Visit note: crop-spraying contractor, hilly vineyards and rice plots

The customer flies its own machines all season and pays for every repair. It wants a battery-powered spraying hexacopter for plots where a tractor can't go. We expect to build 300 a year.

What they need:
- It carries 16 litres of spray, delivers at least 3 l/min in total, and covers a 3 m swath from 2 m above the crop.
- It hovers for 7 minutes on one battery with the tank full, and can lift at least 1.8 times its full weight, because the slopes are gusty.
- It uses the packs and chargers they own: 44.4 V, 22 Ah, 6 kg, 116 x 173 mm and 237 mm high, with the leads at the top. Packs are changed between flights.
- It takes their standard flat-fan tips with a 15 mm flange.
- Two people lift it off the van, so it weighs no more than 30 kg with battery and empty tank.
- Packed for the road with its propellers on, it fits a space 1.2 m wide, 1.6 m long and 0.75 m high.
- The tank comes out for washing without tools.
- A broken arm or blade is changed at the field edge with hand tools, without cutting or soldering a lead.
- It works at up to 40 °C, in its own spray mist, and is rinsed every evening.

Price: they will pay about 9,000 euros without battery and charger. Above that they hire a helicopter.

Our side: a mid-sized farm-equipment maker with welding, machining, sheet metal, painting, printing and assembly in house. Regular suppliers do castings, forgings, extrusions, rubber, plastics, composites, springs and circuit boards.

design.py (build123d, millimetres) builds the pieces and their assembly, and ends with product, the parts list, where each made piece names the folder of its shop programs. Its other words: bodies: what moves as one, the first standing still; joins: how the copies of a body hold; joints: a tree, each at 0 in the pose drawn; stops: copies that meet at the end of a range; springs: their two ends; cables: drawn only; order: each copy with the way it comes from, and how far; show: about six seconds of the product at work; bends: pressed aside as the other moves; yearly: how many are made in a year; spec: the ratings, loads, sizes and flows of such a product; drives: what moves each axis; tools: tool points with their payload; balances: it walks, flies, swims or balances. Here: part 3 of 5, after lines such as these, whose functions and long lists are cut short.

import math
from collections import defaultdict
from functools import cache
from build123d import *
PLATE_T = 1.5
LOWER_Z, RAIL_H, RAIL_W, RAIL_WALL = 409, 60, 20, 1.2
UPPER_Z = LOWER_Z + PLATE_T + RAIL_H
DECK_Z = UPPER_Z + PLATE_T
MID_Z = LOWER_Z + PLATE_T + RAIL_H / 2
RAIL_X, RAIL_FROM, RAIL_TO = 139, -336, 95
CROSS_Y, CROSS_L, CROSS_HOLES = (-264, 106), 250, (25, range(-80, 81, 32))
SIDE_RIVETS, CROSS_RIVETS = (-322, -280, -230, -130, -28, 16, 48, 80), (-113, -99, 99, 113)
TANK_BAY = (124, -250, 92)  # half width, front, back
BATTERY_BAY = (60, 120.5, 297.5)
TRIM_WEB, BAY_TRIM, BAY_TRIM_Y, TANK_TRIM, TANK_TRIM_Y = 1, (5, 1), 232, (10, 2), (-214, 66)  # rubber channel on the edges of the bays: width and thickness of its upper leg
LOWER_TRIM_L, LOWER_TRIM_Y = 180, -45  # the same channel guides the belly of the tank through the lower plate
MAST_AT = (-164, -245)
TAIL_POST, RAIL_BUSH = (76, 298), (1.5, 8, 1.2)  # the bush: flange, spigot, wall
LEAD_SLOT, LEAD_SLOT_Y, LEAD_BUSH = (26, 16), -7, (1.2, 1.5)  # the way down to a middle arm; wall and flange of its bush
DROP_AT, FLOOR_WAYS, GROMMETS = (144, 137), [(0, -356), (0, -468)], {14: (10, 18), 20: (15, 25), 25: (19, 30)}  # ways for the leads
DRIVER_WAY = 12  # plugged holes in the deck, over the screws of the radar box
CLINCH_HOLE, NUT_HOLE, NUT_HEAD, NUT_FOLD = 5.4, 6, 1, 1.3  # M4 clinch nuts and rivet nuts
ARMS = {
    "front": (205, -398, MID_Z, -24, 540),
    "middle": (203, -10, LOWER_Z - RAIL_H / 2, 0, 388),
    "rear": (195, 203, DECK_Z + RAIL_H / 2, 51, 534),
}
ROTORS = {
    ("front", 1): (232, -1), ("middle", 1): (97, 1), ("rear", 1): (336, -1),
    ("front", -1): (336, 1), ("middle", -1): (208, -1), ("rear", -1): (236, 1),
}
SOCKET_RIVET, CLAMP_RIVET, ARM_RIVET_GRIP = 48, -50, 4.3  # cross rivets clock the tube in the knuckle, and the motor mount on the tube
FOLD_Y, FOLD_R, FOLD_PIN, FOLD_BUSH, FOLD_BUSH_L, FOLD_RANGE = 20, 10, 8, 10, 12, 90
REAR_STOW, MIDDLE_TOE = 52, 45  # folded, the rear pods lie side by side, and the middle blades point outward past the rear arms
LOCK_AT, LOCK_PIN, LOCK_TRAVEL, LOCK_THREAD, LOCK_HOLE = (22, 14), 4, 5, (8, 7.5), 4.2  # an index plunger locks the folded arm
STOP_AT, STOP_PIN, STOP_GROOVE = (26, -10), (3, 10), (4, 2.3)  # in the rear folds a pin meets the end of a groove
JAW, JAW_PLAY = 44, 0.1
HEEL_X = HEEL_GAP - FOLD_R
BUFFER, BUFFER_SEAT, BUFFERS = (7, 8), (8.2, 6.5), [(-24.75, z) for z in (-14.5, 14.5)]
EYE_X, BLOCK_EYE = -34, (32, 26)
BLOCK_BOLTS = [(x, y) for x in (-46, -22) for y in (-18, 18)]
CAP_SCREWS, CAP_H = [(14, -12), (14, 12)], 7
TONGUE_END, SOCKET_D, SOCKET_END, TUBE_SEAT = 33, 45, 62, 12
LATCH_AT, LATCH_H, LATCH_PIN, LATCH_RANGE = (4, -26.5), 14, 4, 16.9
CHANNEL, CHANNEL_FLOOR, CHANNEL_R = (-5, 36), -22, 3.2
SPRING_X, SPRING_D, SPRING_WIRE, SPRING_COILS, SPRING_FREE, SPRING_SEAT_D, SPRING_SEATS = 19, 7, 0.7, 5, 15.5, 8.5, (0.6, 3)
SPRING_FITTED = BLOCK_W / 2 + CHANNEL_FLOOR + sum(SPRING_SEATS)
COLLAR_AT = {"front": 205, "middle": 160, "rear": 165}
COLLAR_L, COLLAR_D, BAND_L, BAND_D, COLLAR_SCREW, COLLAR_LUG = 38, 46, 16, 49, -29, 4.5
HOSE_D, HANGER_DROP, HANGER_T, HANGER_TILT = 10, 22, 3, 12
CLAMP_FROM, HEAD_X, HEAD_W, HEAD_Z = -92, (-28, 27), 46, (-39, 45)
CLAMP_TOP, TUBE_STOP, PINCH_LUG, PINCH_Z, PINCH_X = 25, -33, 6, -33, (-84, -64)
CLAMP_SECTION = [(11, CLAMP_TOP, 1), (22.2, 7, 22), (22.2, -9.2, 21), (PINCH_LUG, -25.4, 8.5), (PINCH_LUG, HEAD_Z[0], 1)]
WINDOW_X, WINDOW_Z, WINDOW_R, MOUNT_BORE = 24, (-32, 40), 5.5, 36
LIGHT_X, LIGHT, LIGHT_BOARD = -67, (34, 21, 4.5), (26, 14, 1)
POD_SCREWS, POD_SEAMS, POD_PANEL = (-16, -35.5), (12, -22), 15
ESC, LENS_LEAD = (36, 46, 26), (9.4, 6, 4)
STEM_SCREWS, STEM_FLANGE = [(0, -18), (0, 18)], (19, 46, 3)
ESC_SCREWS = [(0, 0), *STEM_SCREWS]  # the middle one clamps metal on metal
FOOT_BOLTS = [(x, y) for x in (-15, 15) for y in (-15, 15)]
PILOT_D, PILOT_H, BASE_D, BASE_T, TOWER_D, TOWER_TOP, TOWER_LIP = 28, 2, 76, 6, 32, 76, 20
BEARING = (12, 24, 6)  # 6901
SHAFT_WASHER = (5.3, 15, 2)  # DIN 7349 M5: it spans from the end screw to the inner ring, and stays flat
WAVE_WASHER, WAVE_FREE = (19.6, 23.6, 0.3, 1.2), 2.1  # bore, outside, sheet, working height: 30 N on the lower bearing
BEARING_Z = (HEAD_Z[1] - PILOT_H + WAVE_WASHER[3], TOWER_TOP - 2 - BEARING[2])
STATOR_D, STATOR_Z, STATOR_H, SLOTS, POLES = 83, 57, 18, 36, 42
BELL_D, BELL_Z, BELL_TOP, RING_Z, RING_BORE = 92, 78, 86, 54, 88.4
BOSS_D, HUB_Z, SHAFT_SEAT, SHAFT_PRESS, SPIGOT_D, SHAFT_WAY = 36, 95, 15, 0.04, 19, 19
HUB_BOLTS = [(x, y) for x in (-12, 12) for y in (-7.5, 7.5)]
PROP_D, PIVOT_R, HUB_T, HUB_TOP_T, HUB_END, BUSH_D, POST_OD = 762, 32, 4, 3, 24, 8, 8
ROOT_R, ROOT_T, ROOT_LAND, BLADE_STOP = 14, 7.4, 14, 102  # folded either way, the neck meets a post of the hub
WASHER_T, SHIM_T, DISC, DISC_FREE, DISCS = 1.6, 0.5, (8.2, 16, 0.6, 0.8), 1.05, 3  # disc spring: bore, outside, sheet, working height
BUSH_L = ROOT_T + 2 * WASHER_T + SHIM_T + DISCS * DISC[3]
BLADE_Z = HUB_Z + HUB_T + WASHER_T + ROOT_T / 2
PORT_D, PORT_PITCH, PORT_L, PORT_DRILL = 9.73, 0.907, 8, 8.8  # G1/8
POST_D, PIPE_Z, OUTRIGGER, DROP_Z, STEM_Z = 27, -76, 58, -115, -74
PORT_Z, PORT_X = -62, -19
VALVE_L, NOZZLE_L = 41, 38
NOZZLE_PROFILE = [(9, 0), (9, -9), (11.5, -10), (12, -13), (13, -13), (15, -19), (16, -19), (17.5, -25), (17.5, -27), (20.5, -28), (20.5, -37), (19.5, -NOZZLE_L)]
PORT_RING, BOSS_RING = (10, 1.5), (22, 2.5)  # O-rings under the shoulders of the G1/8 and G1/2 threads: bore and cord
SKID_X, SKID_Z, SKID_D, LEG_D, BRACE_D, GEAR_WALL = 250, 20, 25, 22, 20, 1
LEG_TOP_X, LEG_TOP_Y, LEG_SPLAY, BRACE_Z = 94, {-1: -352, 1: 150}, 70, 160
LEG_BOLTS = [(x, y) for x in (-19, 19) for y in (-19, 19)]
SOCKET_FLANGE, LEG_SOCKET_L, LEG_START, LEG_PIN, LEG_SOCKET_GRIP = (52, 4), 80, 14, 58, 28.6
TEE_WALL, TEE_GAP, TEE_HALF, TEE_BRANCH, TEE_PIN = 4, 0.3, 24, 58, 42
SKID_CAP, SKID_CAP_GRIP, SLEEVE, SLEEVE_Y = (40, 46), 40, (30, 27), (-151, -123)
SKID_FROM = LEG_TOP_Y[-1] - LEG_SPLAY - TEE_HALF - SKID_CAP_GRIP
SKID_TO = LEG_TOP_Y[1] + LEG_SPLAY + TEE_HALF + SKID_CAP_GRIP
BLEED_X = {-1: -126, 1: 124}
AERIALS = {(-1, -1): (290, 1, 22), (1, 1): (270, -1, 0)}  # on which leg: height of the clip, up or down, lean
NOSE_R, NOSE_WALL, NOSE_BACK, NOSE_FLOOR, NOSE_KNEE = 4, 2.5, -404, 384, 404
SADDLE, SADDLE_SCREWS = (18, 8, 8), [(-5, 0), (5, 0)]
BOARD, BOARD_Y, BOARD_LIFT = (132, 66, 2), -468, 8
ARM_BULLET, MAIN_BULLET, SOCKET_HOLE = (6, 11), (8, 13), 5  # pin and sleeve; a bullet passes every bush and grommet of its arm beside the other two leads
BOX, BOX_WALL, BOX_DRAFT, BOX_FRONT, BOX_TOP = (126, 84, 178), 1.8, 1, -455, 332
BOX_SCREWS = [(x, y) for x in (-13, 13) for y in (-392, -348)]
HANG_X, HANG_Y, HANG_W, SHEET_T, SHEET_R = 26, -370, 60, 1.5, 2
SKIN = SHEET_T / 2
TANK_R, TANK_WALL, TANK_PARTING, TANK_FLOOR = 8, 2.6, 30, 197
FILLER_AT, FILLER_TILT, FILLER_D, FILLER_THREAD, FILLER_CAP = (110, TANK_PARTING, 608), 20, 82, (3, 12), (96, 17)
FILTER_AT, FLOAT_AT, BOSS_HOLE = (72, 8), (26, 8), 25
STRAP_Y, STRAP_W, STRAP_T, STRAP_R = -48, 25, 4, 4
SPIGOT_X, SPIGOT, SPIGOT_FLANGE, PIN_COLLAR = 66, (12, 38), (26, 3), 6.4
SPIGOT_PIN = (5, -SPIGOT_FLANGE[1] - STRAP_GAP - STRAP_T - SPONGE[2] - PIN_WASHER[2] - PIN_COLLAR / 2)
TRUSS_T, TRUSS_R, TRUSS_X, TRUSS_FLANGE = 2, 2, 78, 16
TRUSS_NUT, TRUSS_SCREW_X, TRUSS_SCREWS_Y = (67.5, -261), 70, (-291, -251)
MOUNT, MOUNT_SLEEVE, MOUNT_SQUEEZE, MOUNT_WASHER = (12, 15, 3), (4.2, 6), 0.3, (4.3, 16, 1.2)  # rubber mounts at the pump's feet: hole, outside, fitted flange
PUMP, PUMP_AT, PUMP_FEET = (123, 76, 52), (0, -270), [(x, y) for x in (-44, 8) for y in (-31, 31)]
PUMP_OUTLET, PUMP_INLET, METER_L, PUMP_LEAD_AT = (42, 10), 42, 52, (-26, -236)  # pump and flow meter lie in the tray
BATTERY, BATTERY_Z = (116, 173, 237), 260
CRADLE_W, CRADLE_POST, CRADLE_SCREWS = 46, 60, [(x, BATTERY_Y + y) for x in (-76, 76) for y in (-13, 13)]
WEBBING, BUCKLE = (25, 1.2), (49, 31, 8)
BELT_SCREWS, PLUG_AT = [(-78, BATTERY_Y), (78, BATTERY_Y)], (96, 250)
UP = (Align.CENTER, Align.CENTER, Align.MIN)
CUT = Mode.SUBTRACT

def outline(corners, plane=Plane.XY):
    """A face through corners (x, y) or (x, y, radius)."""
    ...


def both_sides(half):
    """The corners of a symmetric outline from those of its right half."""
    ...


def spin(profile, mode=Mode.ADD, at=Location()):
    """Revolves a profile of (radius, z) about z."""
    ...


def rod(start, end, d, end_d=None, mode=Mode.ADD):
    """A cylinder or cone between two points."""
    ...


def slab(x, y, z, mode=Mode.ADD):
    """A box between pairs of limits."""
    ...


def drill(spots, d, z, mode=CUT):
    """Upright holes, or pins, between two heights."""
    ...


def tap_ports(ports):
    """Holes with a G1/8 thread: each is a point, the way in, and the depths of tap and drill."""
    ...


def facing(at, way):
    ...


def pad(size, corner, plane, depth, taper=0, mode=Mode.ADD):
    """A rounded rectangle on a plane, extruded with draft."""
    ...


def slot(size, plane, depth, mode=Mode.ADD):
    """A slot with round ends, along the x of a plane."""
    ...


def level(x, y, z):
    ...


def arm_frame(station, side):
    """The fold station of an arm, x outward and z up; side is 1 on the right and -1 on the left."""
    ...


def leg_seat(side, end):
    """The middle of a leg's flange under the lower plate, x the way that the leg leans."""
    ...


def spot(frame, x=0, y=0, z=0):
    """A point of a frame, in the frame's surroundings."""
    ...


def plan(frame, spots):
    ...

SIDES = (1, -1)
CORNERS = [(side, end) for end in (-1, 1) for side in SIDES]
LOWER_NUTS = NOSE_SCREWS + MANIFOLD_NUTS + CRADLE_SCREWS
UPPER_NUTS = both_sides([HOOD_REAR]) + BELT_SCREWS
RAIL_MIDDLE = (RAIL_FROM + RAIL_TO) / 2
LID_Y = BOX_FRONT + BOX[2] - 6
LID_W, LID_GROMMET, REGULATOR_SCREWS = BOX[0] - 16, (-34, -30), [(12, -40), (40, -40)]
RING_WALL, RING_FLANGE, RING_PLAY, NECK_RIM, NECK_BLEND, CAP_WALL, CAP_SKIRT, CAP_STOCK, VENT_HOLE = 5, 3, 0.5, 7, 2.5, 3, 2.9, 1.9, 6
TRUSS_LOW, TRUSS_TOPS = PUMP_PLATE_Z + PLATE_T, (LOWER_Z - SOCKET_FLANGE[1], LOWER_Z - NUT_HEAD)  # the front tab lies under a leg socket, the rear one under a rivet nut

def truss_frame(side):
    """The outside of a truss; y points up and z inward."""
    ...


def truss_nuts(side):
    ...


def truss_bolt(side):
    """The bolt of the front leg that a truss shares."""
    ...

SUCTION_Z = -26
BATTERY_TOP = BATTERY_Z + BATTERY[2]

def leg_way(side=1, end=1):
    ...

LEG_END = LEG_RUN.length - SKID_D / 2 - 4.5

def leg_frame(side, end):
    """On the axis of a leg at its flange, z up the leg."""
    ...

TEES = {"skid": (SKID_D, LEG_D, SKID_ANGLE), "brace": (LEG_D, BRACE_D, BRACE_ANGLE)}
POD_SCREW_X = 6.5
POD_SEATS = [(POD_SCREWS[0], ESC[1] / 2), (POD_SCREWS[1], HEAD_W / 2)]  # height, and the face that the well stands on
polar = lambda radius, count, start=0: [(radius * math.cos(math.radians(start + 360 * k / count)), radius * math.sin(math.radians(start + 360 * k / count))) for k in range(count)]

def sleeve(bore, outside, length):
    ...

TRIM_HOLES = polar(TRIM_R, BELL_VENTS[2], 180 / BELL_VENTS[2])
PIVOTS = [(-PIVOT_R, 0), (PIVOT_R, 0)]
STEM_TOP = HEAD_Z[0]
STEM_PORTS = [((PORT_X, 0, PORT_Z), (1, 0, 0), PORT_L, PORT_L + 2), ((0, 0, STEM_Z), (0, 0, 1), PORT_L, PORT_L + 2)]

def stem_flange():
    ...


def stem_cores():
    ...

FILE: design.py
@cache
def make_nozzle_stem(tapped=True):
    """The short carrier of the rear nozzles."""
    with BuildPart() as stem:
        stem_flange()
        spin([(0, STEM_TOP), (POST_D / 2, STEM_TOP), (POST_D / 2, PORT_Z + 8), (8, PORT_Z + 5.5), (8, STEM_Z), (0, STEM_Z)])
        rod((PORT_X, 0, PORT_Z), (0, 0, PORT_Z), 15.6)
        for core in stem_cores():
            add(core, mode=CUT)
        tap_ports(STEM_PORTS * tapped)
    return stem.part


NOZZLE_FLOOR = 14 - NOZZLE_L
NOZZLE_RECESS = [(18.5, -NOZZLE_L), (18.5, -30), (14.5, NOZZLE_FLOOR)]


@cache
def make_nozzle_body():
    floor = NOZZLE_FLOOR
    with BuildPart() as body:
        spin([*NOZZLE_PROFILE, *NOZZLE_RECESS, (PORT_D / 2, floor), (PORT_D / 2, floor + PORT_L), (4.4, floor + PORT_L), (4.4, -PORT_L), (PORT_D / 2, -PORT_L), (PORT_D / 2, 0)])
    return body.part


# Bought parts

HEADS = {"ISO4762": {4: (7, 4, 3), 5: (8.5, 5, 4)}, "ISO7380": {3: (5.7, 1.65, 2), 4: (7.6, 2.2, 2.5), 5: (9.5, 2.75, 3)}}  # across, high, key
LOCK_NUTS = {4: (7, 3.2, 5), 5: (8, 4.7, 6.2)}  # across flats, hexagon, high
BOSS_D_G, BOSS_PITCH, BOSS_T = 20.96, 1.814, 9  # G1/2
FITTING_L, FITTING_THREAD, HOSE_IN, MALE_L = 22, 6, 14, 7
GASKET_T, GASKET_SHUT, STRAINER_T = 4, 2.8, 2.5  # the sponge gaskets are squeezed by 30 %, with 1 N m on the cap
CONTROLLER, CONTROLLER_Y, FOAM_T = (46, 62, 22), -362, 3
RECEIVER, RECEIVER_Y = (38, 22, 7), -520
RADAR, REGULATOR = (76, 104, 40), (24, 47, 34)
SOCKET_L, PLUG_L, BULLET_TAIL, RING_SQUEEZE = 12, 7, 3, 0.22

def hexagon(across, z, mode=Mode.ADD):
    with BuildSketch(Plane.XY.offset(min(z)), mode=Mode.PRIVATE) as section:
        RegularPolygon(across / 2, 6, major_radius=False)
    extrude(section.sketch, abs(z[1] - z[0]), mode=mode)


def barrel(d, x, at, edge=2):
    """A knob or boss along x, with bevelled ends."""
    spin([(0, x[0]), (d / 2 - edge, x[0]), (d / 2, x[0] + edge), (d / 2, x[1] - edge), (d / 2 - edge, x[1]), (0, x[1])], at=at * Rot(0, 90, 0))


@cache
def make_screw(standard, d, length):
    across, high, key = HEADS[standard][d]
    crown = [(across / 2, 0.9 * high), (0.45 * across, high)] if standard == "ISO4762" else [(across / 2, 0.15 * high), (0.42 * across, 0.55 * high), (0.32 * across, high)]
    with BuildPart() as screw:
        spin([(0, -length), (0.38 * d, -length), (d / 2, 0.12 * d - length), (d / 2, 0), (across / 2, 0), *crown, (0, high)])
        hexagon(key, (0.45 * high, high), CUT)
    return screw.part


@cache
def make_tapping_screw():
    with BuildPart() as screw:
        spin([(0, -9.5), (0.3, -9.5), (1.45, -7.2), (1.45, 0), (2.75, 0), (2.75, 1.4), (1.8, 2.4), (0, 2.4)])
        for size in ((3, 0.6), (0.6, 3)):
            pad(size, 0.1, level(0, 0, 1.2), 2, mode=CUT)
    return screw.part


@cache
def make_lock_nut(d):
    across, flats, high = LOCK_NUTS[d]
    with BuildPart() as nut:
        hexagon(across, (0, flats))
        rod((0, 0, flats), (0, 0, high), 0.94 * across, 0.8 * across)
        drill([(0, 0)], d, (0, high))
    return nut.part


@cache
def make_hexagon(across, bore, length):
    """A thin nut or a standoff."""
    with BuildPart() as part:
        hexagon(across, (0, length))
        drill([(0, 0)], bore, (0, length))
    return part.part


@cache
def make_cradle_post():
    with BuildPart() as post:
        hexagon(7, (0, CRADLE_POST))
        drill([(0, 0)], 4, (-8, 0), Mode.ADD)
        drill([(0, 0)], 4, (CRADLE_POST - 12, CRADLE_POST))
    return post.part


@cache
def make_ring(bore, outside, length):
    """A washer, gasket, bush or bearing ring."""
    with BuildPart() as ring:
        sleeve(bore, outside, length)
    return ring.part


@cache
def make_dowel(d, length):
    with BuildPart() as dowel:
        Cylinder(d / 2, length, align=UP)
        chamfer(dowel.edges().filter_by(GeomType.CIRCLE), d / 10)
    return dowel.part


@cache
def make_clinch_nut():
    with BuildPart() as nut:
        spin([(2, -0.9), (CLINCH_HOLE / 2, -0.9), (CLINCH_HOLE / 2, 0), (3.95, 0), (3.95, 2), (2, 2)])
    return nut.part


@cache
def make_blind_rivet(grip=PLATE_T + RAIL_WALL):
    with BuildPart() as rivet:
        spin([(0, 0.5), (1.2, 0.5), (1.2, 1.7), (2.7, 1.4), (4.2, 0.6), (4.2, 0), (2, 0), (2, -grip), (2.9, -grip), (2.9, -grip - 1.6), (2.1, -grip - 4), (0, -grip - 4)])
    return rivet.part


@cache
def make_disc_spring():
    """At its working height; it presses with 320 N."""
    bore, outside, sheet, high = DISC
    with BuildPart() as disc:
        spin([(bore / 2, 0), (outside / 2, high - sheet), (outside / 2, high), (bore / 2, sheet)])
    return disc.part


@cache
def make_wave_washer():
    """Three waves, at their working height."""
    bore, outside, sheet, high = WAVE_WASHER
    wave = (high - sheet) / 2
    rim = lambda d: Edge.make_spline([(x, y, wave + wave * math.cos(math.pi * k / 6)) for k, (x, y) in enumerate(polar(d / 2, 36))], periodic=True)
    with BuildPart() as washer:
        extrude(Face.make_surface_from_curves(rim(bore), rim(outside)), sheet, dir=(0, 0, 1))
    return washer.part


@cache
def make_lock_body():
    d, length = LOCK_THREAD
    with BuildPart() as body:
        hexagon(10, (0, 4))
        spin([(0, 0), (d / 2, 0), (d / 2, 0.6 - length), (d / 2 - 0.6, -length), (0, -length)])
        drill([(0, 0)], LOCK_PIN + 0.06, (-length, 4))
    return body.part


@cache
def make_lock_plunger():
    r, tip = LOCK_PIN / 2, -LOCK_THREAD[1] - LOCK_TRAVEL
    with BuildPart() as plunger:
        spin([(0, tip), (r - 0.4, tip), (r, tip + 0.4), (r, 4), (5, 4), (5, 9, 2), (8, 12, 1), (8, 15, 2), (0, 15)])
    return plunger.part


@cache
def make_rivet_nut(sealed=False):
    """As set: its neck has folded out behind the wall."""
    grip = TANK_WALL if sealed else PLATE_T + RAIL_WALL
    bore = [(0, -13.5), (0, -12.8), (2, -12.8), (2, -grip - NUT_FOLD), (2.35, -grip - NUT_FOLD)] if sealed else [(2, -10), (2, -5.5), (2.35, -5.5)]
    with BuildPart() as nut:
        spin([(2.35, NUT_HEAD), (4.5 + sealed, NUT_HEAD), (4.5 + sealed, 0), (2.95, 0), (2.95, -grip), (4.2, -grip), (4.2, -grip - NUT_FOLD), (2.95, -grip - NUT_FOLD), (2.95, bore[0][1]), *bore])
    return nut.part


@cache
def make_grommet(hole):
    """The panel lies below z = 0."""
    bore, outside = GROMMETS[hole]
    with BuildPart() as grommet:
        with Locations((0, 0, 1), (0, 0, -SHEET_T - 1)):
            Cylinder(outside / 2, 2)
        fillet(grommet.edges(), 0.8)
        drill([(0, 0)], hole, (-SHEET_T, 0), Mode.ADD)
        drill([(0, 0)], bore, (-SHEET_T - 2, 2))
        fillet(grommet.edges().filter_by(GeomType.CIRCLE).filter_by(lambda e: abs(e.radius - bore / 2) < 0.01), 0.4)
    return grommet.part


@cache
def make_lead_bush():
    """Oval, and a little tight in its slot."""
    (wall, lip), length, grown = LEAD_BUSH, PLATE_T + RAIL_WALL + 1, lambda by: [size + 2 * by for size in LEAD_SLOT]
    with BuildPart() as bush:
        slot(grown(0.1), Plane.XY, length)
        chamfer(bush.faces().sort_by(Axis.Z)[-1].edges(), 0.5)
        slot(grown(lip), Plane.XY, -lip)
        slot(grown(-wall), level(0, 0, -lip), length + lip, CUT)
    return bush.part


@cache
def make_pump_mount():
    """As moulded; the plate lies below z = 0, and the sleeve sets how far the flanges are squeezed."""
    hole, outside, high = MOUNT
    top, bottom, bore = high + MOUNT_SQUEEZE, -PLATE_T - high - MOUNT_SQUEEZE, MOUNT_SLEEVE[1] / 2
    with BuildPart() as mount:
        spin([(bore, top), (outside / 2, top, 1), (outside / 2, 0), (hole / 2, 0), (hole / 2, -PLATE_T), (outside / 2, -PLATE_T), (outside / 2, bottom, 1), (bore, bottom)])
    return mount.part


@cache
def make_fold_buffer():
    """At its free length."""
    with BuildPart() as buffer:
        Cylinder(BUFFER[0] / 2, BUFFER[1], align=UP)
    return buffer.part


@cache
def make_hose_boot():
    with BuildPart() as boot:
        spin([(HOSE_D / 2 + 0.1, -5), (8.3, -5), (9.2, -NOSE_WALL), (8.25, -NOSE_WALL), (8.25, 0), (11, 0), (11, 7), (9, 9), (8, 14), (HOSE_D / 2 + 0.1, 14)])
    return boot.part


@cache
def make_stator():
    """Laminations and windings."""
    top, turn = STATOR_Z + STATOR_H, 3.5
    with BuildPart() as stator:
        spin([(TOWER_D / 2 + 0.02, STATOR_Z), (26, STATOR_Z), (27.5, STATOR_Z - turn), (38, STATOR_Z - turn), (39.5, STATOR_Z), (STATOR_D / 2, STATOR_Z),
              (STATOR_D / 2, top), (39.5, top), (38, top + turn), (27.5, top + turn), (26, top), (TOWER_D / 2 + 0.02, top)])
        with Locations((0, 0, STATOR_Z + STATOR_H / 2)), PolarLocations(35.5, SLOTS):
            Box(14, 1.2, STATOR_H + 2 * turn, mode=CUT)
        drill(polar(21.5, 6), 8, (STATOR_Z, top))
    return stator.part


@cache
def make_magnet_ring():
    with BuildPart() as ring:
        with Locations((0, 0, STATOR_Z)), PolarLocations(RING_BORE / 2 - 0.8, POLES):
            Box(2.4, 5, STATOR_H, align=UP)
        spin([(RING_BORE / 2, RING_Z), (BELL_D / 2, RING_Z), (BELL_D / 2, BELL_Z), (RING_BORE / 2, BELL_Z)])
    return ring.part


ESC_SIDE = POD_SCREWS[0] - WINDOW_Z[0]


@cache
def make_speed_controller():
    with BuildPart() as case:
        pad(ESC[:2], 3, Plane.XY, ESC[2])
        for x in (-12, -4, 4, 12):  # cooling grooves
            slab((x - 1.5, x + 1.5), (-ESC[1] / 2, ESC[1] / 2), (ESC[2] - 6, ESC[2]), CUT)
        drill(ESC_SCREWS, 4, (0, 8))
        for side in SIDES:
            rod((POD_SCREW_X, side * ESC[1] / 2, ESC_SIDE), (POD_SCREW_X, side * (ESC[1] / 2 - 8), ESC_SIDE), 3, mode=CUT)
    return case.part


@cache
def make_fitting():
    with BuildPart() as fitting:
        hexagon(14, (0, 5))
        spin([(0, -FITTING_THREAD), (PORT_D / 2, -FITTING_THREAD), (PORT_D / 2, 0), (7, 0), (7, 5), (8, 6), (8, FITTING_L - 3), (6.5, FITTING_L - 3), (6.5, FITTING_L - 1.2), (8, FITTING_L - 1.2), (8, FITTING_L), (0, FITTING_L)])
        drill([(0, 0)], 6, (-FITTING_THREAD, FITTING_L))
        drill([(0, 0)], HOSE_D + 0.1, (FITTING_L - HOSE_IN, FITTING_L))
    return fitting.part


def ring_groove(ring, thread_d, at):
    """A groove for an O-ring in the shoulder behind a thread; z points along the thread."""
    bore, cord = ring
    spin([(thread_d / 2, 0), (bore / 2 + 1.3 * cord, 0), (bore / 2 + 1.3 * cord, cord * (RING_SQUEEZE - 1)), (thread_d / 2, cord * (RING_SQUEEZE - 1))], CUT, at)


@cache
def make_o_ring(bore, cord):
    """It lies in its groove below z = 0, and stands out by its squeeze."""
    with BuildPart() as ring:
        with Locations((0, 0, cord * (RING_SQUEEZE - 0.5))):
            Torus((bore + cord) / 2, cord / 2)
    return ring.part


@cache
def make_drip_valve():
    with BuildPart() as valve:
        spin([(0, MALE_L), (PORT_D / 2, MALE_L), (PORT_D / 2, 0), (10, 0), (11.5, -2), (11.5, -11), (10.5, -12), (10.5, -33), (11.5, -34), (11.5, 2 - VALVE_L), (9, -VALVE_L),
              (PORT_D / 2, -VALVE_L), (PORT_D / 2, -VALVE_L - MALE_L), (0, -VALVE_L - MALE_L)])
        barrel(14, (-16, 16), Pos(0, 0, -24))
        for x in ((-25, -14), (14, 25)):  # the caps over the diaphragm and its spring
            barrel(19, x, Pos(0, 0, -24), 3)
        barrel(12, (6, 22), Pos(0, 0, -7), 2.5)  # the knob that shuts it off
        drill([(0, 0)], 5, (-VALVE_L - MALE_L, MALE_L))
        for at in (Location(), Pos(0, 0, -VALVE_L) * Rot(180, 0, 0)):
            ring_groove(PORT_RING, PORT_D, at)
    return valve.part


# The tip has the usual 15 mm flange, and is turned to any heading before its cap nut (11/16-16) clamps it on the holder
TIP_L, TIP_SEAT, TIP_FLANGE, TIP_THREAD = 63, -50, (15, 2.5), (17.46, 1.588, -19, -31)
TIP_SEATS = [Location(), Pos(0, 0, TIP_SEAT) * Rot(180, 0, 0)]


@cache
def make_tip_holder():
    d, _, start, end = TIP_THREAD
    with BuildPart() as holder:
        spin([(2.5, MALE_L), (PORT_D / 2, MALE_L), (PORT_D / 2, 0), (12, 0), (12, -17), (d / 2, -17), (d / 2, end), (TIP_FLANGE[0] / 2, end - 1), (TIP_FLANGE[0] / 2, TIP_SEAT), (2.5, TIP_SEAT)])
        for at in TIP_SEATS:
            ring_groove(PORT_RING, PORT_D, at)
    return holder.part


@cache
def make_tip_cap():
    (d, _, start, end), lip = TIP_THREAD, TIP_SEAT - TIP_FLANGE[1]
    with BuildPart() as cap:
        spin([(0, start), (13, start), (15, start - 2), (15, -36), (11, -41), (10, -46), (12, -47), (12, lip - 3), (10, lip - 5), (0, lip - 5)])
        barrel(12, (-20, 20), Pos(0, 0, -28))
        for x in ((-29, -17), (17, 29)):  # wings
            barrel(17, x, Pos(0, 0, -28), 3.5)
        for bore, low in ((d, end - 3), (TIP_FLANGE[0] + 0.3, lip), (12.3, -TIP_L)):
            drill([(0, 0)], bore, (low, start))
    return cap.part


@cache
def make_spray_tip():
    with BuildPart() as tip:
        drill([(0, 0)], TIP_FLANGE[0], (TIP_SEAT - TIP_FLANGE[1], TIP_SEAT), Mode.ADD)
        drill([(0, 0)], 12, (-TIP_L, TIP_SEAT), Mode.ADD)
        drill([(0, 0)], 5, (3 - TIP_L, TIP_SEAT))
        slab((-6, 6), (-0.6, 0.6), (-TIP_L, 4 - TIP_L), CUT)  # the fan lies across the line of flight
        for side in SIDES:  # flats to aim it by
            slab((-6, 6), (side * 4, side * 6), (-TIP_L, 4 - TIP_L), CUT)
    return tip.part


LAMP = (36, 26, 22)


@cache
def make_lamp_body():
    with BuildPart() as lamp:
        pad(LAMP[:2], 6, Plane.XY, LAMP[2], 6)
        drill([(0, 0)], 8, (-9, 0), Mode.ADD)
        drill([(0, 0)], 4, (-9, 4))
    return lamp.part


@cache
def make_lamp_glass():
    with BuildPart() as glass:
        pad((20, 12), 4, level(0, 0, LAMP[2]), 5, 15)
    return glass.part


MAST_H = 68


@cache
def make_mast():
    with BuildPart() as mast:
        spin([(2, -8), (4, -8), (4, 0), (13, 0), (13, 8), (11.5, 9), (11.5, 52), (14, 55), (14, MAST_H - 2), (12, MAST_H), (0, MAST_H), (0, 4), (2, 4)])
    return mast.part


@cache
def make_aerial(lean):
    """The clip sits round a leg, and the stick leans away from it."""
    with BuildPart() as aerial:
        drill([(0, 0)], LEG_D + 5, (-5, 5), Mode.ADD)
        rod((0, 0, 0), (30, 0, 0), 5)
        spin([(0, -5), (4, -5), (4, 8), (6, 12), (6, 46), (4.5, 50), (4.5, 76), (3, 80), (0, 80)], at=Pos(30, 0, 0) * Rot(0, lean, 0))
        drill([(0, 0)], LEG_D, (-5, 5))
    return aerial.part


BLEED_ENDS = (-32, 58)


@cache
def make_bleed_valve():
    """Its clamp sits round a brace, which runs along x."""
    low, top = BLEED_ENDS
    with BuildPart() as valve:
        spin([(0, low), (9, low), (11, low + 2), (11, low + 11), (7, low + 14), (7, 20), (9, 24), (9, top - 24), (0, top - 24)])
        with Locations((0, 0, top - 14)):
            Sphere(14)
        barrel(BRACE_D + 9, (-8, 8), Location(), 1.5)
        rod((-9, 0, 0), (9, 0, 0), BRACE_D, mode=CUT)
    return valve.part


@cache
def make_tank_boss():
    with BuildPart() as boss:
        spin([(BOSS_D_G / 2, TANK_WALL), (BOSS_HOLE / 2, TANK_WALL), (BOSS_HOLE / 2, 0), (19, 0), (19, -BOSS_T), (BOSS_D_G / 2, -BOSS_T)])
    return boss.part


FILTER_OUT = (0, -26, -105)  # the hose socket passes behind the eye of the strap when the tank is lifted


@cache
def make_filter():
    z = FILTER_OUT[2]
    with BuildPart() as body:
        spin([(0, 10), (BOSS_D_G / 2, 10), (BOSS_D_G / 2, 0), (19, 0), (19, -14), (15, -16), (15, -71), (18, -73), (18, -86), (14, -88), (14, z), (0, z)])
        barrel(14, (-21, 0), Pos(0, 0, -27))  # the shut-off valve, ahead of the mesh, and its wing
        slab((-24, -19), (-3, 3), (-42, -20))
        ring_groove(BOSS_RING, BOSS_D_G, Location())
        barrel(42, (-22, 22), Pos(0, 0, z) * Rot(0, 0, 90), 7)
        rod((0, 0, z), FILTER_OUT, 22)
        drill([(0, 0)], 14, (z - 4, 10))
        rod((0, 0, z), FILTER_OUT, HOSE_D + 0.1, mode=CUT)
    return body.part


@cache
def make_float_switch():
    with BuildPart() as switch:
        spin([(0, -9), (14, -9), (16, -7), (16, 0), (BOSS_D_G / 2, 0), (BOSS_D_G / 2, 11), (4, 11), (4, 16), (9, 16), (9, 36), (4, 36), (4, 46), (0, 46)])
        ring_groove(BOSS_RING, BOSS_D_G, Location())
    return switch.part


@cache
def make_strainer():
    bore = FILLER_D / 2 - RING_WALL - NECK_RIM
    with BuildPart() as basket:
        spin([(0, -46), (bore - 5, -46), (bore - 0.5, 0), (bore + 4.5, 0), (bore + 4.5, STRAINER_T), (bore - 1.7, STRAINER_T), (bore - 6, -45), (0, -45)])
        drill(polar(17, 8) + polar(6, 3), 8, (-46, -45))
    return basket.part


@cache
def make_vent_valve():
    """A duckbill: it lets air in as the tank empties, and no liquid out"""
    r = VENT_HOLE / 2
    with BuildPart() as valve:
        spin([(1.5, CAP_WALL + 1), (r + 1.5, CAP_WALL + 1), (r + 1.5, CAP_WALL), (r, CAP_WALL), (r, 0.8), (r + 0.6, 0.8), (r, -1), (1, -9), (0, -9), (0, -7), (1.5, -1)])
    return valve.part


METER_SEAT = facing((0, -METER_L / 2, 0), (0, -1, 0))
PUMP_AXIS, PUMP_HEAD = -PUMP[2] / 2, (20, PUMP[0] / 2)


@cache
def make_pump_body():
    """It hangs from its feet at z = 0; the shaft runs along x."""
    x, y = PUMP_OUTLET
    with BuildPart() as pump:
        barrel(48, (-PUMP[0] / 2, PUMP_HEAD[0] + 4), Pos(0, 0, PUMP_AXIS), 3)
        pad((54, PUMP[2]), 8, Plane.YZ.offset(PUMP_HEAD[0]).shift_origin((PUMP_HEAD[0], 0, PUMP_AXIS)), PUMP_HEAD[1] - PUMP_HEAD[0])
        for foot in sorted({x for x, _ in PUMP_FEET}):
            pad((14, PUMP[1]), 6, level(foot, 0, 0), -8)
        drill(PUMP_FEET, 4, (-8, 0))
        rod((x, y, 0), (x, y, 16), 16)
        rod((x, 0, SUCTION_Z), (x, PUMP_INLET, SUCTION_Z), 16)
        rod((x, y, 16), (x, y, SUCTION_Z), HOSE_D + 0.1, mode=CUT)
        rod((x, y, SUCTION_Z), (x, PUMP_INLET, SUCTION_Z), PORT_D, mode=CUT)
        rod((-PUMP[0] / 2, 0, PUMP_AXIS), (30, 0, PUMP_AXIS), 8.1, mode=CUT)
    return pump.part


@cache
def make_pump_shaft():
    with BuildPart() as shaft:
        rod((-PUMP[0] / 2 + 1, 0, PUMP_AXIS), (29.9, 0, PUMP_AXIS), 8)
    return shaft.part


@cache
def make_flow_meter():
    with BuildPart() as meter:
        pad((30, 32), 6, level(0, 0, -12), 28)
        rod((0, -METER_L / 2, 0), (0, METER_L / 2, 0), 16)
        rod((0, -METER_L / 2 - MALE_L, 0), (0, 0, 0), PORT_D)
        rod((0, -METER_L, 0), (0, METER_L / 2, 0), 6, mode=CUT)
        ring_groove(PORT_RING, PORT_D, METER_SEAT)
        rod((0, METER_L / 2 - HOSE_IN, 0), (0, METER_L / 2, 0), HOSE_D + 0.1, mode=CUT)
    return meter.part


@cache
def make_case(size, corner=3):
    """The outside of a sealed unit, standing on z = 0."""
    with BuildPart() as case:
        pad(size[:2], corner, Plane.XY, size[2])
    return case.part


RADAR_HOLES = [(x, y - HANG_Y) for x, y in BOX_SCREWS]


@cache
def make_radar():
    with BuildPart() as radar:
        pad(RADAR[:2], 5, Plane.XY, -RADAR[2])
        pad((RADAR[0], 14), 3, level(0, -RADAR[1] / 2 - 4, -4), -62)  # the antenna behind the grille
        drill(RADAR_HOLES, 4, (-11, 0))
    return radar.part


@cache
def make_regulator():
    """In the frame of the lid."""
    (y0, z), (y1, _) = REGULATOR_SCREWS
    depth, width, height = REGULATOR
    with BuildPart() as case:
        pad((width, height), 3, Plane((-SKIN, (y0 + y1) / 2, z), (0, 1, 0), (-1, 0, 0)), depth)
        for y in (y0, y1):
            rod((0, y, z), (-10, y, z), 3, mode=CUT)
    return case.part


@cache
def make_bullet_socket(pin, outside):
    """Its solder tail points to -z."""
    with BuildPart() as socket:
        spin([(0, -BULLET_TAIL), (SOCKET_HOLE / 2 - 0.05, -BULLET_TAIL), (SOCKET_HOLE / 2 - 0.05, 0), (outside / 2, 0), (outside / 2, SOCKET_L), (pin / 2 + 0.5, SOCKET_L), (pin / 2, SOCKET_L - 0.5), (pin / 2, 2), (0, 2)])
    return socket.part


@cache
def make_bullet_plug(pin, outside):
    r, tip = pin / 2 + 0.015, PLUG_L + SOCKET_L - 2.5
    with BuildPart() as plug:
        spin([(0, -BULLET_TAIL), (SOCKET_HOLE / 2 - 0.05, -BULLET_TAIL), (SOCKET_HOLE / 2 - 0.05, 0), (outside / 2, 0), (outside / 2, PLUG_L), (r, PLUG_L), (r, tip - 1), (r - 1, tip), (0, tip)])
    return plug.part


@cache
def make_edge_trim(length, leg):
    """A channel along y, bonded on the edge of a plate, which lies toward +x and below z = 0."""
    width, thick = leg
    with BuildPart() as trim:
        extrude(outline([(-TRIM_WEB, -PLATE_T - 1), (3, -PLATE_T - 1), (3, -PLATE_T), (0, -PLATE_T), (0, 0), (width - TRIM_WEB, 0), (width - TRIM_WEB, thick), (thick - TRIM_WEB, thick), (-TRIM_WEB, 0)],
                        Plane.XZ), length / 2, both=True)
    return trim.part


@cache
def make_hole_plug():
    with BuildPart() as plug:
        spin([(0, 1.5), (DRIVER_WAY / 2 + 1.5, 1.5), (DRIVER_WAY / 2 + 2, 0), (DRIVER_WAY / 2, 0), (DRIVER_WAY / 2, -PLATE_T), (DRIVER_WAY / 2 + 0.7, -PLATE_T), (DRIVER_WAY / 2 - 0.5, -PLATE_T - 2), (DRIVER_WAY / 2 - 2, -PLATE_T - 2),
              (DRIVER_WAY / 2 - 2, 0), (0, 0)])
    return plug.part


@cache
def make_saddle():
    with BuildPart() as saddle:
        pad(SADDLE[:2], 2, Plane.XY, -SADDLE[2])
        drill(SADDLE_SCREWS, 2.3, (-SADDLE[2], 0))
        slab((-1.5, 1.5), (-SADDLE[1], SADDLE[1]), (-3, 0), CUT)
    return saddle.part


@cache
def make_detent_pin():
    """The shank points to -z, and its sprung ball stands behind the spigot."""
    r, grip = SPIGOT_PIN[0] / 2, SPIGOT[0]
    with BuildPart() as pin:
        spin([(0, -grip - 6), (r - 0.7, -grip - 6), (r, -grip - 5.3), (r, 0), (PIN_COLLAR / 2, 0), (PIN_COLLAR / 2, 8), (0, 8)])
        with Locations((0, 0.8 - r, -grip - 1)):
            Sphere(1.3)
        with Locations(Pos(0, 0, 15) * Rot(90, 0, 0)):
            Torus(10, 0.75)
    return pin.part


@cache
def make_battery_belt():
    """Webbing with an eyelet at each end, drawn tight over the pack by its buckle."""
    (width, thick), side, end = WEBBING, BATTERY[0] / 2, BELT_SCREWS[1][0]
    under = [(end + 9, DECK_Z), (end - 7, DECK_Z), (side, BATTERY_TOP - 4), (side - 4, BATTERY_TOP)]
    over = [(end + 9, DECK_Z + thick), (end - 7 + 0.6 * thick, DECK_Z + thick), (side + 0.8 * thick, BATTERY_TOP - 4 + 0.6 * thick), (side - 4 + 0.4 * thick, BATTERY_TOP + thick)]
    with BuildPart() as belt:
        extrude(outline(both_sides(under) + both_sides(over)[::-1], Plane.XZ), width / 2, both=True)
        drill([(x, 0) for x, _ in BELT_SCREWS], 4.3, (DECK_Z, DECK_Z + thick))
        pad(BUCKLE[:2], 4, level(0, 0, BATTERY_TOP), BUCKLE[2])
        for y in (-BUCKLE[1] / 2, BUCKLE[1] / 2):  # where the fingers press it open
            pad((16, 8), 3, level(4, y, BATTERY_TOP + thick), BUCKLE[2], mode=CUT)
    return belt.part


@cache
def make_battery():
    with BuildPart() as pack:
        pad(BATTERY[:2], 7, Plane.XY, BATTERY[2])
        chamfer(pack.edges().filter_by(Axis.Z, reverse=True), 4)
        for y in (-62, 62):  # finger grips
            pad((70, 22), 6, level(0, y, BATTERY[2]), -14, mode=CUT)
    return pack.part


@cache
def make_battery_socket():
    with BuildPart() as socket:
        spin([(0, -44), (12, -44), (12, -12), (13, -12), (13, 0), (17, 0), (17, 3), (10, 3), (10, -10), (0, -10)])
    return socket.part


@cache
def make_battery_plug():
    with BuildPart() as plug:
        spin([(0, -9.8), (10, -9.8), (10, 3), (14, 3), (14, 26), (11, 34), (0, 34)])
    return plug.part


# Assembly: each bench places its pieces and notes the steps

PLACES, BODIES, JOINS, JOINTS, STOPS, SPRINGS, BENDS, DRIVES = defaultdict(list), defaultdict(list, frame=[]), [], [], [], [], [], []
X, Y, Z = Vector(1, 0, 0), Vector(0, 1, 0), Vector(0, 0, 1)
HERE, FLIP = Location(), Rot(180, 0, 0)


def xyz(vector):
    return [round(value, 4) + 0 for value in vector]


def on(spots, z, turn=HERE):
    return [Pos(x, y, z) * turn for x, y in spots]


class Bench:
    """A group that is built by itself. Places and ways are given in its own frame."""

    def __init__(self, frame=HERE, body="frame"):
        self.frame, self.body, self.steps = frame, body, []

    def way(self, direction):
        return xyz(spot(self.frame, *direction) - self.frame.position)

    def place(self, name, at=HERE, body=None):
        PLACES[name].append(self.frame * at)
        BODIES[body or self.body].append(f"{name}-{len(PLACES[name])}")
        return BODIES[body or self.body][-1]

    def step(self, copies, way, travel):
        move = {"path": [self.way(leg) for leg in way]} if isinstance(way, list) else {"from": self.way(way), "travel": travel}
        self.steps.append({"put": copies, **(move if self.steps else {})})

    def put(self, name, places=HERE, way=None, travel=40, body=None, **joins):
        """Puts copies in one step, along their own z if no way is given. A word such as glue=copy joins them to that copy."""
        places = places if isinstance(places, list) else [places]
        copies = [self.place(name, at, body) for at in places]
        self.step(copies, Plane(places[0]).z_dir if way is None else way, travel)
        JOINS.extend([copy, other, how] for how, other in joins.items() for copy in copies)
        return copies[0]

    def add(self, name, group, way, travel=0):
        self.steps.append({"group": name, "steps": group.steps})
        self.step(["@" + name], way, travel)

    def bolt(self, name, at, way, grip, nut="Lock nut M4"):
        """A cross bolt and its nut, centred on a point."""
        self.put(name, facing(at + way * grip / 2, way), travel=50)
        self.put(nut, facing(at - way * grip / 2, -way), travel=15)

    def hinge(self, name, parent, at, axis, **more):
        JOINTS.append({"name": name, "type": "hinge", "on": parent, "moves": name, "at": xyz(spot(self.frame, *at)), "axis": self.way(axis), **more})


def label(station, side):
    return f"{station} {'right' if side > 0 else 'left'}"


def pod_frame(station, side):
    return arm_frame(station, side) * Pos(ARMS[station][4], 0, 0)


def hub_frame(station, side):
    return Pos(pod_frame(station, side).position) * Rot(0, 0, ROTORS[station, side][0])


def motor(station, side):
    name = label(station, side)
    rotor = f"{name} rotor"
    fixed, turning = Bench(pod_frame(station, side), f"{name} arm"), Bench(hub_frame(station, side), rotor)
    base = fixed.put("Motor base")
    bell = turning.put("Bell")
    turning.put("Motor shaft", travel=70, press=bell)
    magnets = turning.put("Magnet ring", way=-Z, glue=bell)
    turning.put("Button screw M3x5", on(TRIM_HOLES[::2], BELL_TOP))
    for z in reversed(BEARING_Z):
        rings = [fixed.place("Bearing outer ring", Pos(0, 0, z)), fixed.place("Bearing inner ring", Pos(0, 0, z), rotor)]
        fixed.step(rings, -Z, 45)
        if z == BEARING_Z[1]:
            JOINS.append([rings[0], base, "press"])
            fixed.put("Bearing spacer", Pos(0, 0, BEARING_Z[0] + BEARING[2]), -Z, 45, body=rotor)
    stator = fixed.put("Stator", glue=base)
    fixed.add(f"{name} bell", turning, Z, 60)
    fixed.put("Shaft washer", Pos(0, 0, BEARING_Z[0]) * FLIP, body=rotor)
    fixed.put("Button screw M5x10", Pos(0, 0, BEARING_Z[0] - SHAFT_WASHER[2]) * FLIP, body=rotor)
    fixed.hinge(rotor, f"{name} arm", (0, 0, HUB_Z), Z * ROTORS[station, side][1])
    DRIVES.append({"joint": rotor, "by": [stator, magnets], "rated": 3.5, "peak": 7.6, "speed": 3650 * 6})
    return fixed


def propeller(station, side):
    """A stack of disc springs squeezes each root between its washers, so that the blade drags with 0.2 N m."""
    name, sense = label(station, side), ROTORS[station, side][1]
    bench, seat = Bench(hub_frame(station, side), f"{name} rotor"), HUB_Z + HUB_T
    bench.put("Hub plate", Pos(0, 0, HUB_Z))
    bench.put("Blade bush", on(PIVOTS, seat))
    posts = {at: bench.put("Hub post", Pos(*at, seat)) for at in HUB_BOLTS}
    x, y = max(HUB_BOLTS)
    for number, end in ((1, 1), (2, -1)):
        at, joint = Pos(end * PIVOT_R, 0, BLADE_Z) * Rot(0, 0, 90 - 90 * end), f"{name} blade {number}"
        washer = bench.put("Blade washer", Pos(end * PIVOT_R, 0, seat))
        blade = bench.put("Anticlockwise blade" if sense > 0 else "Clockwise blade", at, body=joint)
        bench.hinge(joint, bench.body, at.position, Z, range=[-BLADE_STOP, BLADE_STOP], holds_by=[washer, blade])
        STOPS.extend({"joint": joint, "at": way * BLADE_STOP, "between": [blade, posts[end * x, end * way * y]]} for way in SIDES)
    for piece, z in (("Blade washer", 0), ("Blade shim", WASHER_T)):
        bench.put(piece, on(PIVOTS, BLADE_Z + ROOT_T / 2 + z))
    for k in range(DISCS):  # every second one lies upside down
        z = BLADE_Z + ROOT_T / 2 + WASHER_T + SHIM_T + k * DISC[3]
        bench.put("Disc spring", on(PIVOTS, z + DISC[3], FLIP) if k % 2 else on(PIVOTS, z), Z)
    bench.put("Hub cover", Pos(0, 0, seat + BUSH_L))
    bench.put("Button screw M5x30", on(PIVOTS, seat + BUSH_L + HUB_TOP_T))
    bench.put("Lock nut M5", on(PIVOTS, HUB_Z, FLIP))
    return bench


ARM_LIGHT = Pos(LIGHT_X, 0, CLAMP_TOP) * Rot(0, 0, 180)  # its lands lie toward the groove for the leads
POD_LIGHT = Plane((HEAD_X[1], 0, 0), x_dir=Z, z_dir=X).location


def light(bench, at, seat, lens="Light lens"):
    bench.put("Light board", at, glue=seat)
    bench.put(lens, at, travel=20, glue=seat)


def sealed(bench, name, at, ring, seats, travel=30):
    """Screws in a part whose O-rings have been laid in their grooves."""
    group = Bench(bench.frame, bench.body)
    part = group.put(name, at)
    for seat in seats:
        group.put(ring, seat, travel=15)
    bench.add(f"{part} with rings", group, -Plane(seats[0]).z_dir, travel)


def pod(station, side):
    name = label(station, side)
    bench = Bench(pod_frame(station, side), f"{name} arm")
    mount = bench.put("Motor mount")
    bench.put("Wave washer", Pos(0, 0, HEAD_Z[1] - PILOT_H))
    bench.add(f"{name} motor", motor(station, side), Z, 30)
    bench.put("Button screw M4x12", on(FOOT_BOLTS, WINDOW_Z[1], FLIP), travel=100)
    bench.put("Speed controller", Pos(0, 0, WINDOW_Z[0]), Y, 70)
    bench.put("Button screw M4x12", on(ESC_SCREWS[:1], HEAD_Z[0], FLIP))
    bench.put("Nozzle stem" if station == "rear" else "Nozzle bracket", way=-Z)
    bench.put("Button screw M4x16", on(STEM_SCREWS, STEM_TOP - STEM_FLANGE[2], FLIP), travel=80)
    light(bench, ARM_LIGHT, mount)
    light(bench, POD_LIGHT, mount, "Pod lens")
    for hand in SIDES:
        bench.put("Pod shell A" if hand > 0 else "Pod shell B", way=Y * hand, travel=70)
        bench.put("Button screw M3x8", [facing((POD_SCREW_X, hand * (seat + 2), z), Y * hand) for z, seat in POD_SEATS])
    bench.put("Hose fitting", facing((PORT_X, 0, PORT_Z if station == "rear" else PIPE_Z), -X), travel=20)
    outlet = Pos(0, 0, STEM_Z) if station == "rear" else Pos(OUTRIGGER, 0, DROP_Z)
    outlet *= Rot(0, 0, -ARMS[station][3] * side)  # square to the line of flight
    cone, holder = outlet * Pos(0, 0, -VALVE_L), outlet * Pos(0, 0, NOZZLE_FLOOR - VALVE_L)
    sealed(bench, "Drip valve", outlet, "Port ring", [outlet, cone * FLIP])
    bench.put("Nozzle body", cone, -Z, 20)
    sealed(bench, "Tip holder", holder, "Port ring", [holder * at for at in TIP_SEATS])
    for piece in ("Spray tip", "Tip cap"):
        bench.put(piece, holder, -Z, 50)
    return bench, mount


def collar_frame(station, side):
    """The rear collars are turned, so that the hose runs behind the arm."""
    return Pos(COLLAR_AT[station], 0, 0) * Rot(90 * side * (station == "rear"), 0, 0)


def hangers(station, side):
    """Where the hangers sit on their screws, in the frame of the arm."""
    first = collar_frame(station, side) * Pos(0, side * (COLLAR_LUG + HANGER_T / 2), COLLAR_SCREW)
    second = Pos(ARMS[station][4] + PINCH_X[0], -PINCH_LUG - HANGER_T / 2, PINCH_Z) * Rot(0, HANGER_TILT, 0)
    return [first] if station == "rear" else [first, second]

def stowed(station, side, fold=0):
    """Joint values with the blades laid along the arm (the middle ones point outward, 45 degrees off it), the latch pressed and the lock pulled, or the arm folded."""
    name, (heading, sense) = label(station, side), ROTORS[station, side]
    along = ARMS[station][3] if side > 0 else 180 - ARMS[station][3]
    inward, toe = (-90, side * MIDDLE_TOE) if station == "middle" else (90, 0)
    return {f"{name} rotor": (sense * (along + 90 - toe - heading) + 180) % 360 - 180, f"{name} blade 1": inward, f"{name} blade 2": -inward,
            f"{name} latch": LATCH_RANGE, f"{name} lock": LOCK_TRAVEL, **({f"{name} arm": fold} if fold else {})}


def arm(station, side):
    name, length = label(station, side), ARMS[station][4]
    bench = Bench(arm_frame(station, side), f"{name} arm")
    hand, out = HERE if side > 0 else FLIP, Y * -side
    knuckle = bench.put("Knuckle", hand)
    for way in (Z, -Z):
        bench.put("Fold bush", facing(Vector(0, side * FOLD_Y, 0) + way * (JAW / 2 - JAW_PLAY - FOLD_BUSH_L), way), press=knuckle)
    buffers = [bench.put("Fold buffer", hand * facing((HEEL_X + BUFFER_SEAT[1], y, z), -X), travel=15, glue=knuckle) for y, z in BUFFERS]
    seat = Vector(SPRING_X, side * (CHANNEL_FLOOR + SPRING_SEATS[0]), 0)
    spring = bench.put("Latch spring", facing(seat, out))
    latch = bench.put("Latch", hand, out, body=f"{name} latch")
    bench.put("Latch pin", hand * Pos(*LATCH_AT, -20), Z, 50, glue=knuckle)
    block = bench.put("Root block", hand, -out, 80, body="frame")
    bench.put("Fold pin", hand * Pos(0, FOLD_Y, -RAIL_H / 2), Z, 70, body="frame", press=block)
    fold, stop = (REAR_STOW, bench.put("Stop pin", hand * Pos(*STOP_AT, RAIL_H / 2 - STOP_PIN[1]), body="frame", press=block)) if station == "rear" else (FOLD_RANGE, block)
    under = Pos(LOCK_AT[0], side * LOCK_AT[1], -RAIL_H / 2) * FLIP
    lock = [bench.place("Fold lock", under, "frame"), bench.place("Fold lock plunger", under, f"{name} lock")]
    bench.step(lock, -Z, 20)
    bench.put("Root cap", Pos(0, 0, RAIL_H / 2), body="frame")
    bench.put("Button screw M3x8", on(CAP_SCREWS, RAIL_H / 2 + 2), body="frame")
    tube = bench.put(f"{station.capitalize()} arm tube", Pos(TUBE_SEAT, 0, 0) * Rot(0, 90, 0), travel=70, glue=knuckle)
    for way in (Y, -Y):
        bench.put("Arm rivet", facing(X * SOCKET_RIVET + way * SOCKET_D / 2, way), travel=15)
    clips, collar = hangers(station, side), collar_frame(station, side)
    across = Plane(collar).y_dir * side
    bench.put("Collar", collar, X, length, clamp=tube)
    bench.put("Hose hanger", clips[0], across)
    bench.bolt("Button screw M4x20", spot(collar, 0, side * HANGER_T / 2, COLLAR_SCREW), across, 2 * COLLAR_LUG + HANGER_T)
    group, mount = pod(station, side)
    bench.add(f"{name} pod", group, X, 90)
    JOINS.append([mount, tube, "clamp"])
    for x, screw in zip(PINCH_X, ("Button screw M4x20" if clips[1:] else "Button screw M4x12", "Button screw M4x12")):
        bench.put(screw, facing((length + x, PINCH_LUG, PINCH_Z), Y))
    for way in (Y, -Y):
        bench.put("Arm rivet", facing(X * (length + CLAMP_RIVET) + way * CLAMP_SECTION[1][0], way), travel=15)
    if clips[1:]:  # the hanger sits on the free end of a pinch screw, so that no plastic lies in the clamp
        bench.put("Hose hanger", clips[1], -Y)
        bench.put("Lock nut M4", facing((length + PINCH_X[0], -PINCH_LUG - HANGER_T, PINCH_Z), -Y), travel=15)
    BENDS.extend([buffer, block] for buffer in buffers)

    # The rear arms fold first. A push of 40 N at the pod squeezes the buffers until the latch catches. The plunger drops in there, and again at the folded stop.
    before = {"rear": {}, "middle": stowed("rear", side, REAR_STOW), "front": stowed("rear", side, REAR_STOW) | stowed("middle", side, FOLD_RANGE)}[station]
    bench.hinge(bench.body, "frame", (0, side * FOLD_Y, 0), Z * side, range=[0, fold], holds_by=[latch, block], after=before | stowed(station, side))
    JOINTS.append({"name": f"{name} lock", "type": "slide", "on": "frame", "moves": f"{name} lock", "at": xyz(spot(bench.frame * under)), "axis": bench.way(-Z), "range": [0, LOCK_TRAVEL], "holds_by": lock})
    bench.hinge(f"{name} latch", bench.body, spot(hand, *LATCH_AT), Z * side, range=[0, LATCH_RANGE])
    STOPS.extend({"joint": joint, "at": at, "between": pair} for joint, at, pair in (
        (bench.body, 0, [knuckle, block]), (bench.body, fold, [knuckle, stop]), (f"{name} latch", 0, [latch, knuckle]), (f"{name} latch", LATCH_RANGE, [latch, knuckle])))
    SPRINGS.append({"copy": spring, "from": [bench.body, xyz(spot(bench.frame, *seat))], "to": [f"{name} latch", xyz(spot(bench.frame, *(seat + out * SPRING_FITTED)))]})
    return bench


FLOOR_Z = LOWER_Z + PLATE_T
BOARD_Z = FLOOR_Z + BOARD_LIFT + BOARD[2]


def bay_trims(bench, name, plate, z, bay, middle):
    half, front, back = bay
    for x, y, turn in ((half, middle, 0), (0, back, 90), (-half, middle, 180), (0, front, 270)):
        at = Pos(x, y, z) * Rot(0, 0, turn)
        bench.put(name, at, -Plane(at).x_dir, 15, glue=plate)


def chassis(main):
    lower = main.put("Lower plate", Pos(0, 0, LOWER_Z))
    main.put("Clinch nut", on(LOWER_NUTS, FLOOR_Z), press=lower)
    main.put("Large grommet", on(FLOOR_WAYS, FLOOR_Z), snap=lower)
    bay_trims(main, "Battery trim", lower, FLOOR_Z, BATTERY_BAY, BAY_TRIM_Y)
    bay_trims(main, "Bay trim", lower, FLOOR_Z, TANK_BAY, LOWER_TRIM_Y)
    rails = [main.put("Side rail", Pos(side * RAIL_X, RAIL_MIDDLE, MID_Z) * Rot(-90, 0, 0), Z) for side in SIDES]
    for side, rail in zip(SIDES, rails):
        for y, way in ((RAIL_FROM, -Y), (RAIL_TO, Y)):
            main.put("Rail bush", Plane((side * RAIL_X, y, MID_Z), x_dir=X, z_dir=way).location, travel=15, glue=rail)
    cross = main.put("Cross rail", [Plane((0, y, MID_Z), x_dir=Y, z_dir=X).location for y in CROSS_Y], Z)
    rivets = [(side * RAIL_X, y) for side in SIDES for y in SIDE_RIVETS] + [(x, y) for y in CROSS_Y for x in CROSS_RIVETS]
    main.put("Blind rivet", on(rivets, LOWER_Z, FLIP))
    for side, rail in zip(SIDES, rails):
        main.put("Rivet nut", Pos(side * RAIL_X, STRAP_Y, LOWER_Z) * FLIP, crimp=rail)
    main.put("Rivet nut", on(both_sides([TRUSS_NUT]), LOWER_Z, FLIP), crimp=cross)
    main.put("Lead bush", on(both_sides([(RAIL_X, LEAD_SLOT_Y)]), LOWER_Z, Rot(0, 0, 90)), -Z, press=lower)
    main.put("Leg riser", [leg_seat(*corner) * Pos(0, 0, MID_Z - LOWER_Z) for corner in CORNERS])
    main.put("Arm riser", [arm_frame(station, side) * Pos(EYE_X, 0, MID_Z - ARMS[station][2]) for station in ("middle", "rear") for side in SIDES])
    main.put("Tail post", on(both_sides([TAIL_POST]), FLOOR_Z))
    main.put("Button screw M4x8", on(both_sides([TAIL_POST]), LOWER_Z, FLIP))
    deck = Bench()
    upper = deck.put("Upper plate", Pos(0, 0, UPPER_Z))
    deck.put("Clinch nut", on(UPPER_NUTS, UPPER_Z, FLIP), press=upper)
    deck.put("Deck grommet", on(both_sides([DROP_AT]), DECK_Z), snap=upper)
    deck.put("Antenna post", Pos(*MAST_AT, DECK_Z))
    deck.put("Thin nut M8", Pos(*MAST_AT, UPPER_Z) * FLIP)
    socket = deck.put("Battery socket", Pos(*PLUG_AT, DECK_Z), travel=60)
    deck.put("Socket nut", Pos(*PLUG_AT, UPPER_Z) * FLIP, travel=60)
    bay_trims(deck, "Battery trim", upper, DECK_Z, BATTERY_BAY, BAY_TRIM_Y)
    seats = [deck.put("Tank trim", Pos(side * TANK_BAY[0], sum(TANK_TRIM_Y) / 2, DECK_Z) * Rot(0, 0, 90 - 90 * side), X * -side, 20, glue=upper) for side in SIDES]
    main.add("deck", deck, Z, 80)
    main.put("Blind rivet", on(rivets, DECK_Z))
    main.put("Button screw M4x8", on(both_sides([TAIL_POST]), DECK_Z))
    return lower, upper, socket, seats


def arms(main):
    for station in ARMS:
        for side in SIDES:
            frame = arm_frame(station, side)
            main.add(f"{label(station, side)} boom", arm(station, side), Plane(frame).x_dir, 90)
            bolts = plan(frame, BLOCK_BOLTS)
            name = "Button screw M5x8" if station == "front" else "Cap screw M5x70"
            if station != "rear":
                main.put(name, on(bolts, DECK_Z), travel=90)
            if station != "middle":
                main.put(name, on(bolts, LOWER_Z, FLIP), travel=90)


def tee(main, kind, at, along, branch):
    across = along.cross(branch).normalized()
    for hand in SIDES:
        main.put(f"{kind.capitalize()} tee {'A' if hand > 0 else 'B'}", Plane(at, x_dir=along, z_dir=across * hand).location)
    outward = across if across.dot(Vector(at.X, at.Y, 0)) > 0 else -across
    for point, d in zip((at, at + branch * TEE_PIN), TEES[kind]):
        main.bolt("Button screw M4x40" if d == SKID_D else "Button screw M4x35", point, outward, d + 2 * TEE_WALL)


def on_leg(side, end, z):
    """The point of a leg's axis at a height."""
    return leg_seat(side, end).position + leg_way(side, end) * ((z - LOWER_Z) / leg_way().Z)


def aerial_frame(side, end):
    z, up, _ = AERIALS[side, end]
    return Plane(on_leg(side, end, z), x_dir=Plane(leg_frame(side, end)).x_dir, z_dir=leg_way(side, end) * -up).location


def bleed_frame(end):
    return Pos(BLEED_X[end], on_leg(1, end, BRACE_Z).Y, BRACE_Z) * (HERE if end < 0 else FLIP)


def landing_gear(main):
    for side, end in CORNERS:
        bench = Bench(leg_frame(side, end))
        bench.put("Leg socket")
        leg = bench.put("Leg A" if side == end else "Leg B", way=-Z, travel=90)
        bench.bolt("Button screw M4x35", Vector(0, 0, -LEG_PIN), Y, LEG_SOCKET_GRIP)
        if (side, end) in AERIALS:
            bench.put("Front aerial" if end < 0 else "Rear aerial", bench.frame.inverse() * aerial_frame(side, end), -Z, LEG_END, clamp=leg)
        main.add(f"{label('front' if end < 0 else 'rear', side)} leg", bench, -Z, 40)
        bolts = plan(leg_seat(side, end), LEG_BOLTS)
        main.put("Cap screw M4x75", on(bolts, DECK_Z), travel=90)
        shared = [truss_bolt(side)] * (end < 0)
        for row, way in ((bolts[::2], -1), (bolts[1::2], 1)):
            nuts = on([at for at in row if at not in shared], LOWER_Z - SOCKET_FLANGE[1], FLIP)
            main.put("Lock nut M4", nuts, [-Z * 12, Plane(leg_seat(side, end)).y_dir * 30 * way - Z * 30])
        if shared:
            bench = Bench()
            truss = bench.put("Pump truss A" if side > 0 else "Pump truss B", truss_frame(side))
            bench.put("Clinch nut", on(truss_nuts(side), TRUSS_LOW + TRUSS_T), press=truss)
            main.add(label("pump truss", side), bench, -Z, 220)
            main.put("Lock nut M4", on(shared, TRUSS_TOPS[0] - TRUSS_T, FLIP), travel=20)
    for end in (-1, 1):
        bench = Bench()
        brace = bench.put("Brace", Plane((0, on_leg(1, end, BRACE_Z).Y, BRACE_Z), x_dir=leg_way(1, end).cross(X), z_dir=X).location)
        bench.put("Bleed valve", bleed_frame(end), X * end, 90, clamp=brace)
        main.add(f"{'front' if end < 0 else 'rear'} brace", bench, Y * end, 60)
        for side in SIDES:
            tee(main, "brace", on_leg(side, end, BRACE_Z), -leg_way(side, end), X * -side)
    for side in SIDES:
        bench = Bench(Plane((side * SKID_X, 0, SKID_Z), x_dir=leg_way(side, 1).cross(Y), z_dir=Y).location)
        skid = bench.put("Skid")
        for y in reversed(SLEEVE_Y):
            bench.put("Skid sleeve", Pos(0, 0, y), -Z, SKID_TO - SKID_FROM, press=skid)
        main.add(f"{label('skid', side)}", bench, X * side, 60)
        for end, tip in ((-1, SKID_FROM), (1, SKID_TO)):
            tee(main, "skid", on_leg(side, end, SKID_Z), Y * -end, -leg_way(side, end))
            main.put("Skid cap", facing((side * SKID_X, tip - end * SKID_CAP_GRIP, SKID_Z), Y * end), travel=60, press=skid)


LID_AT = Pos(0, LID_Y, BOX_TOP - BOX_WALL) * Rot(0, 0, 90)
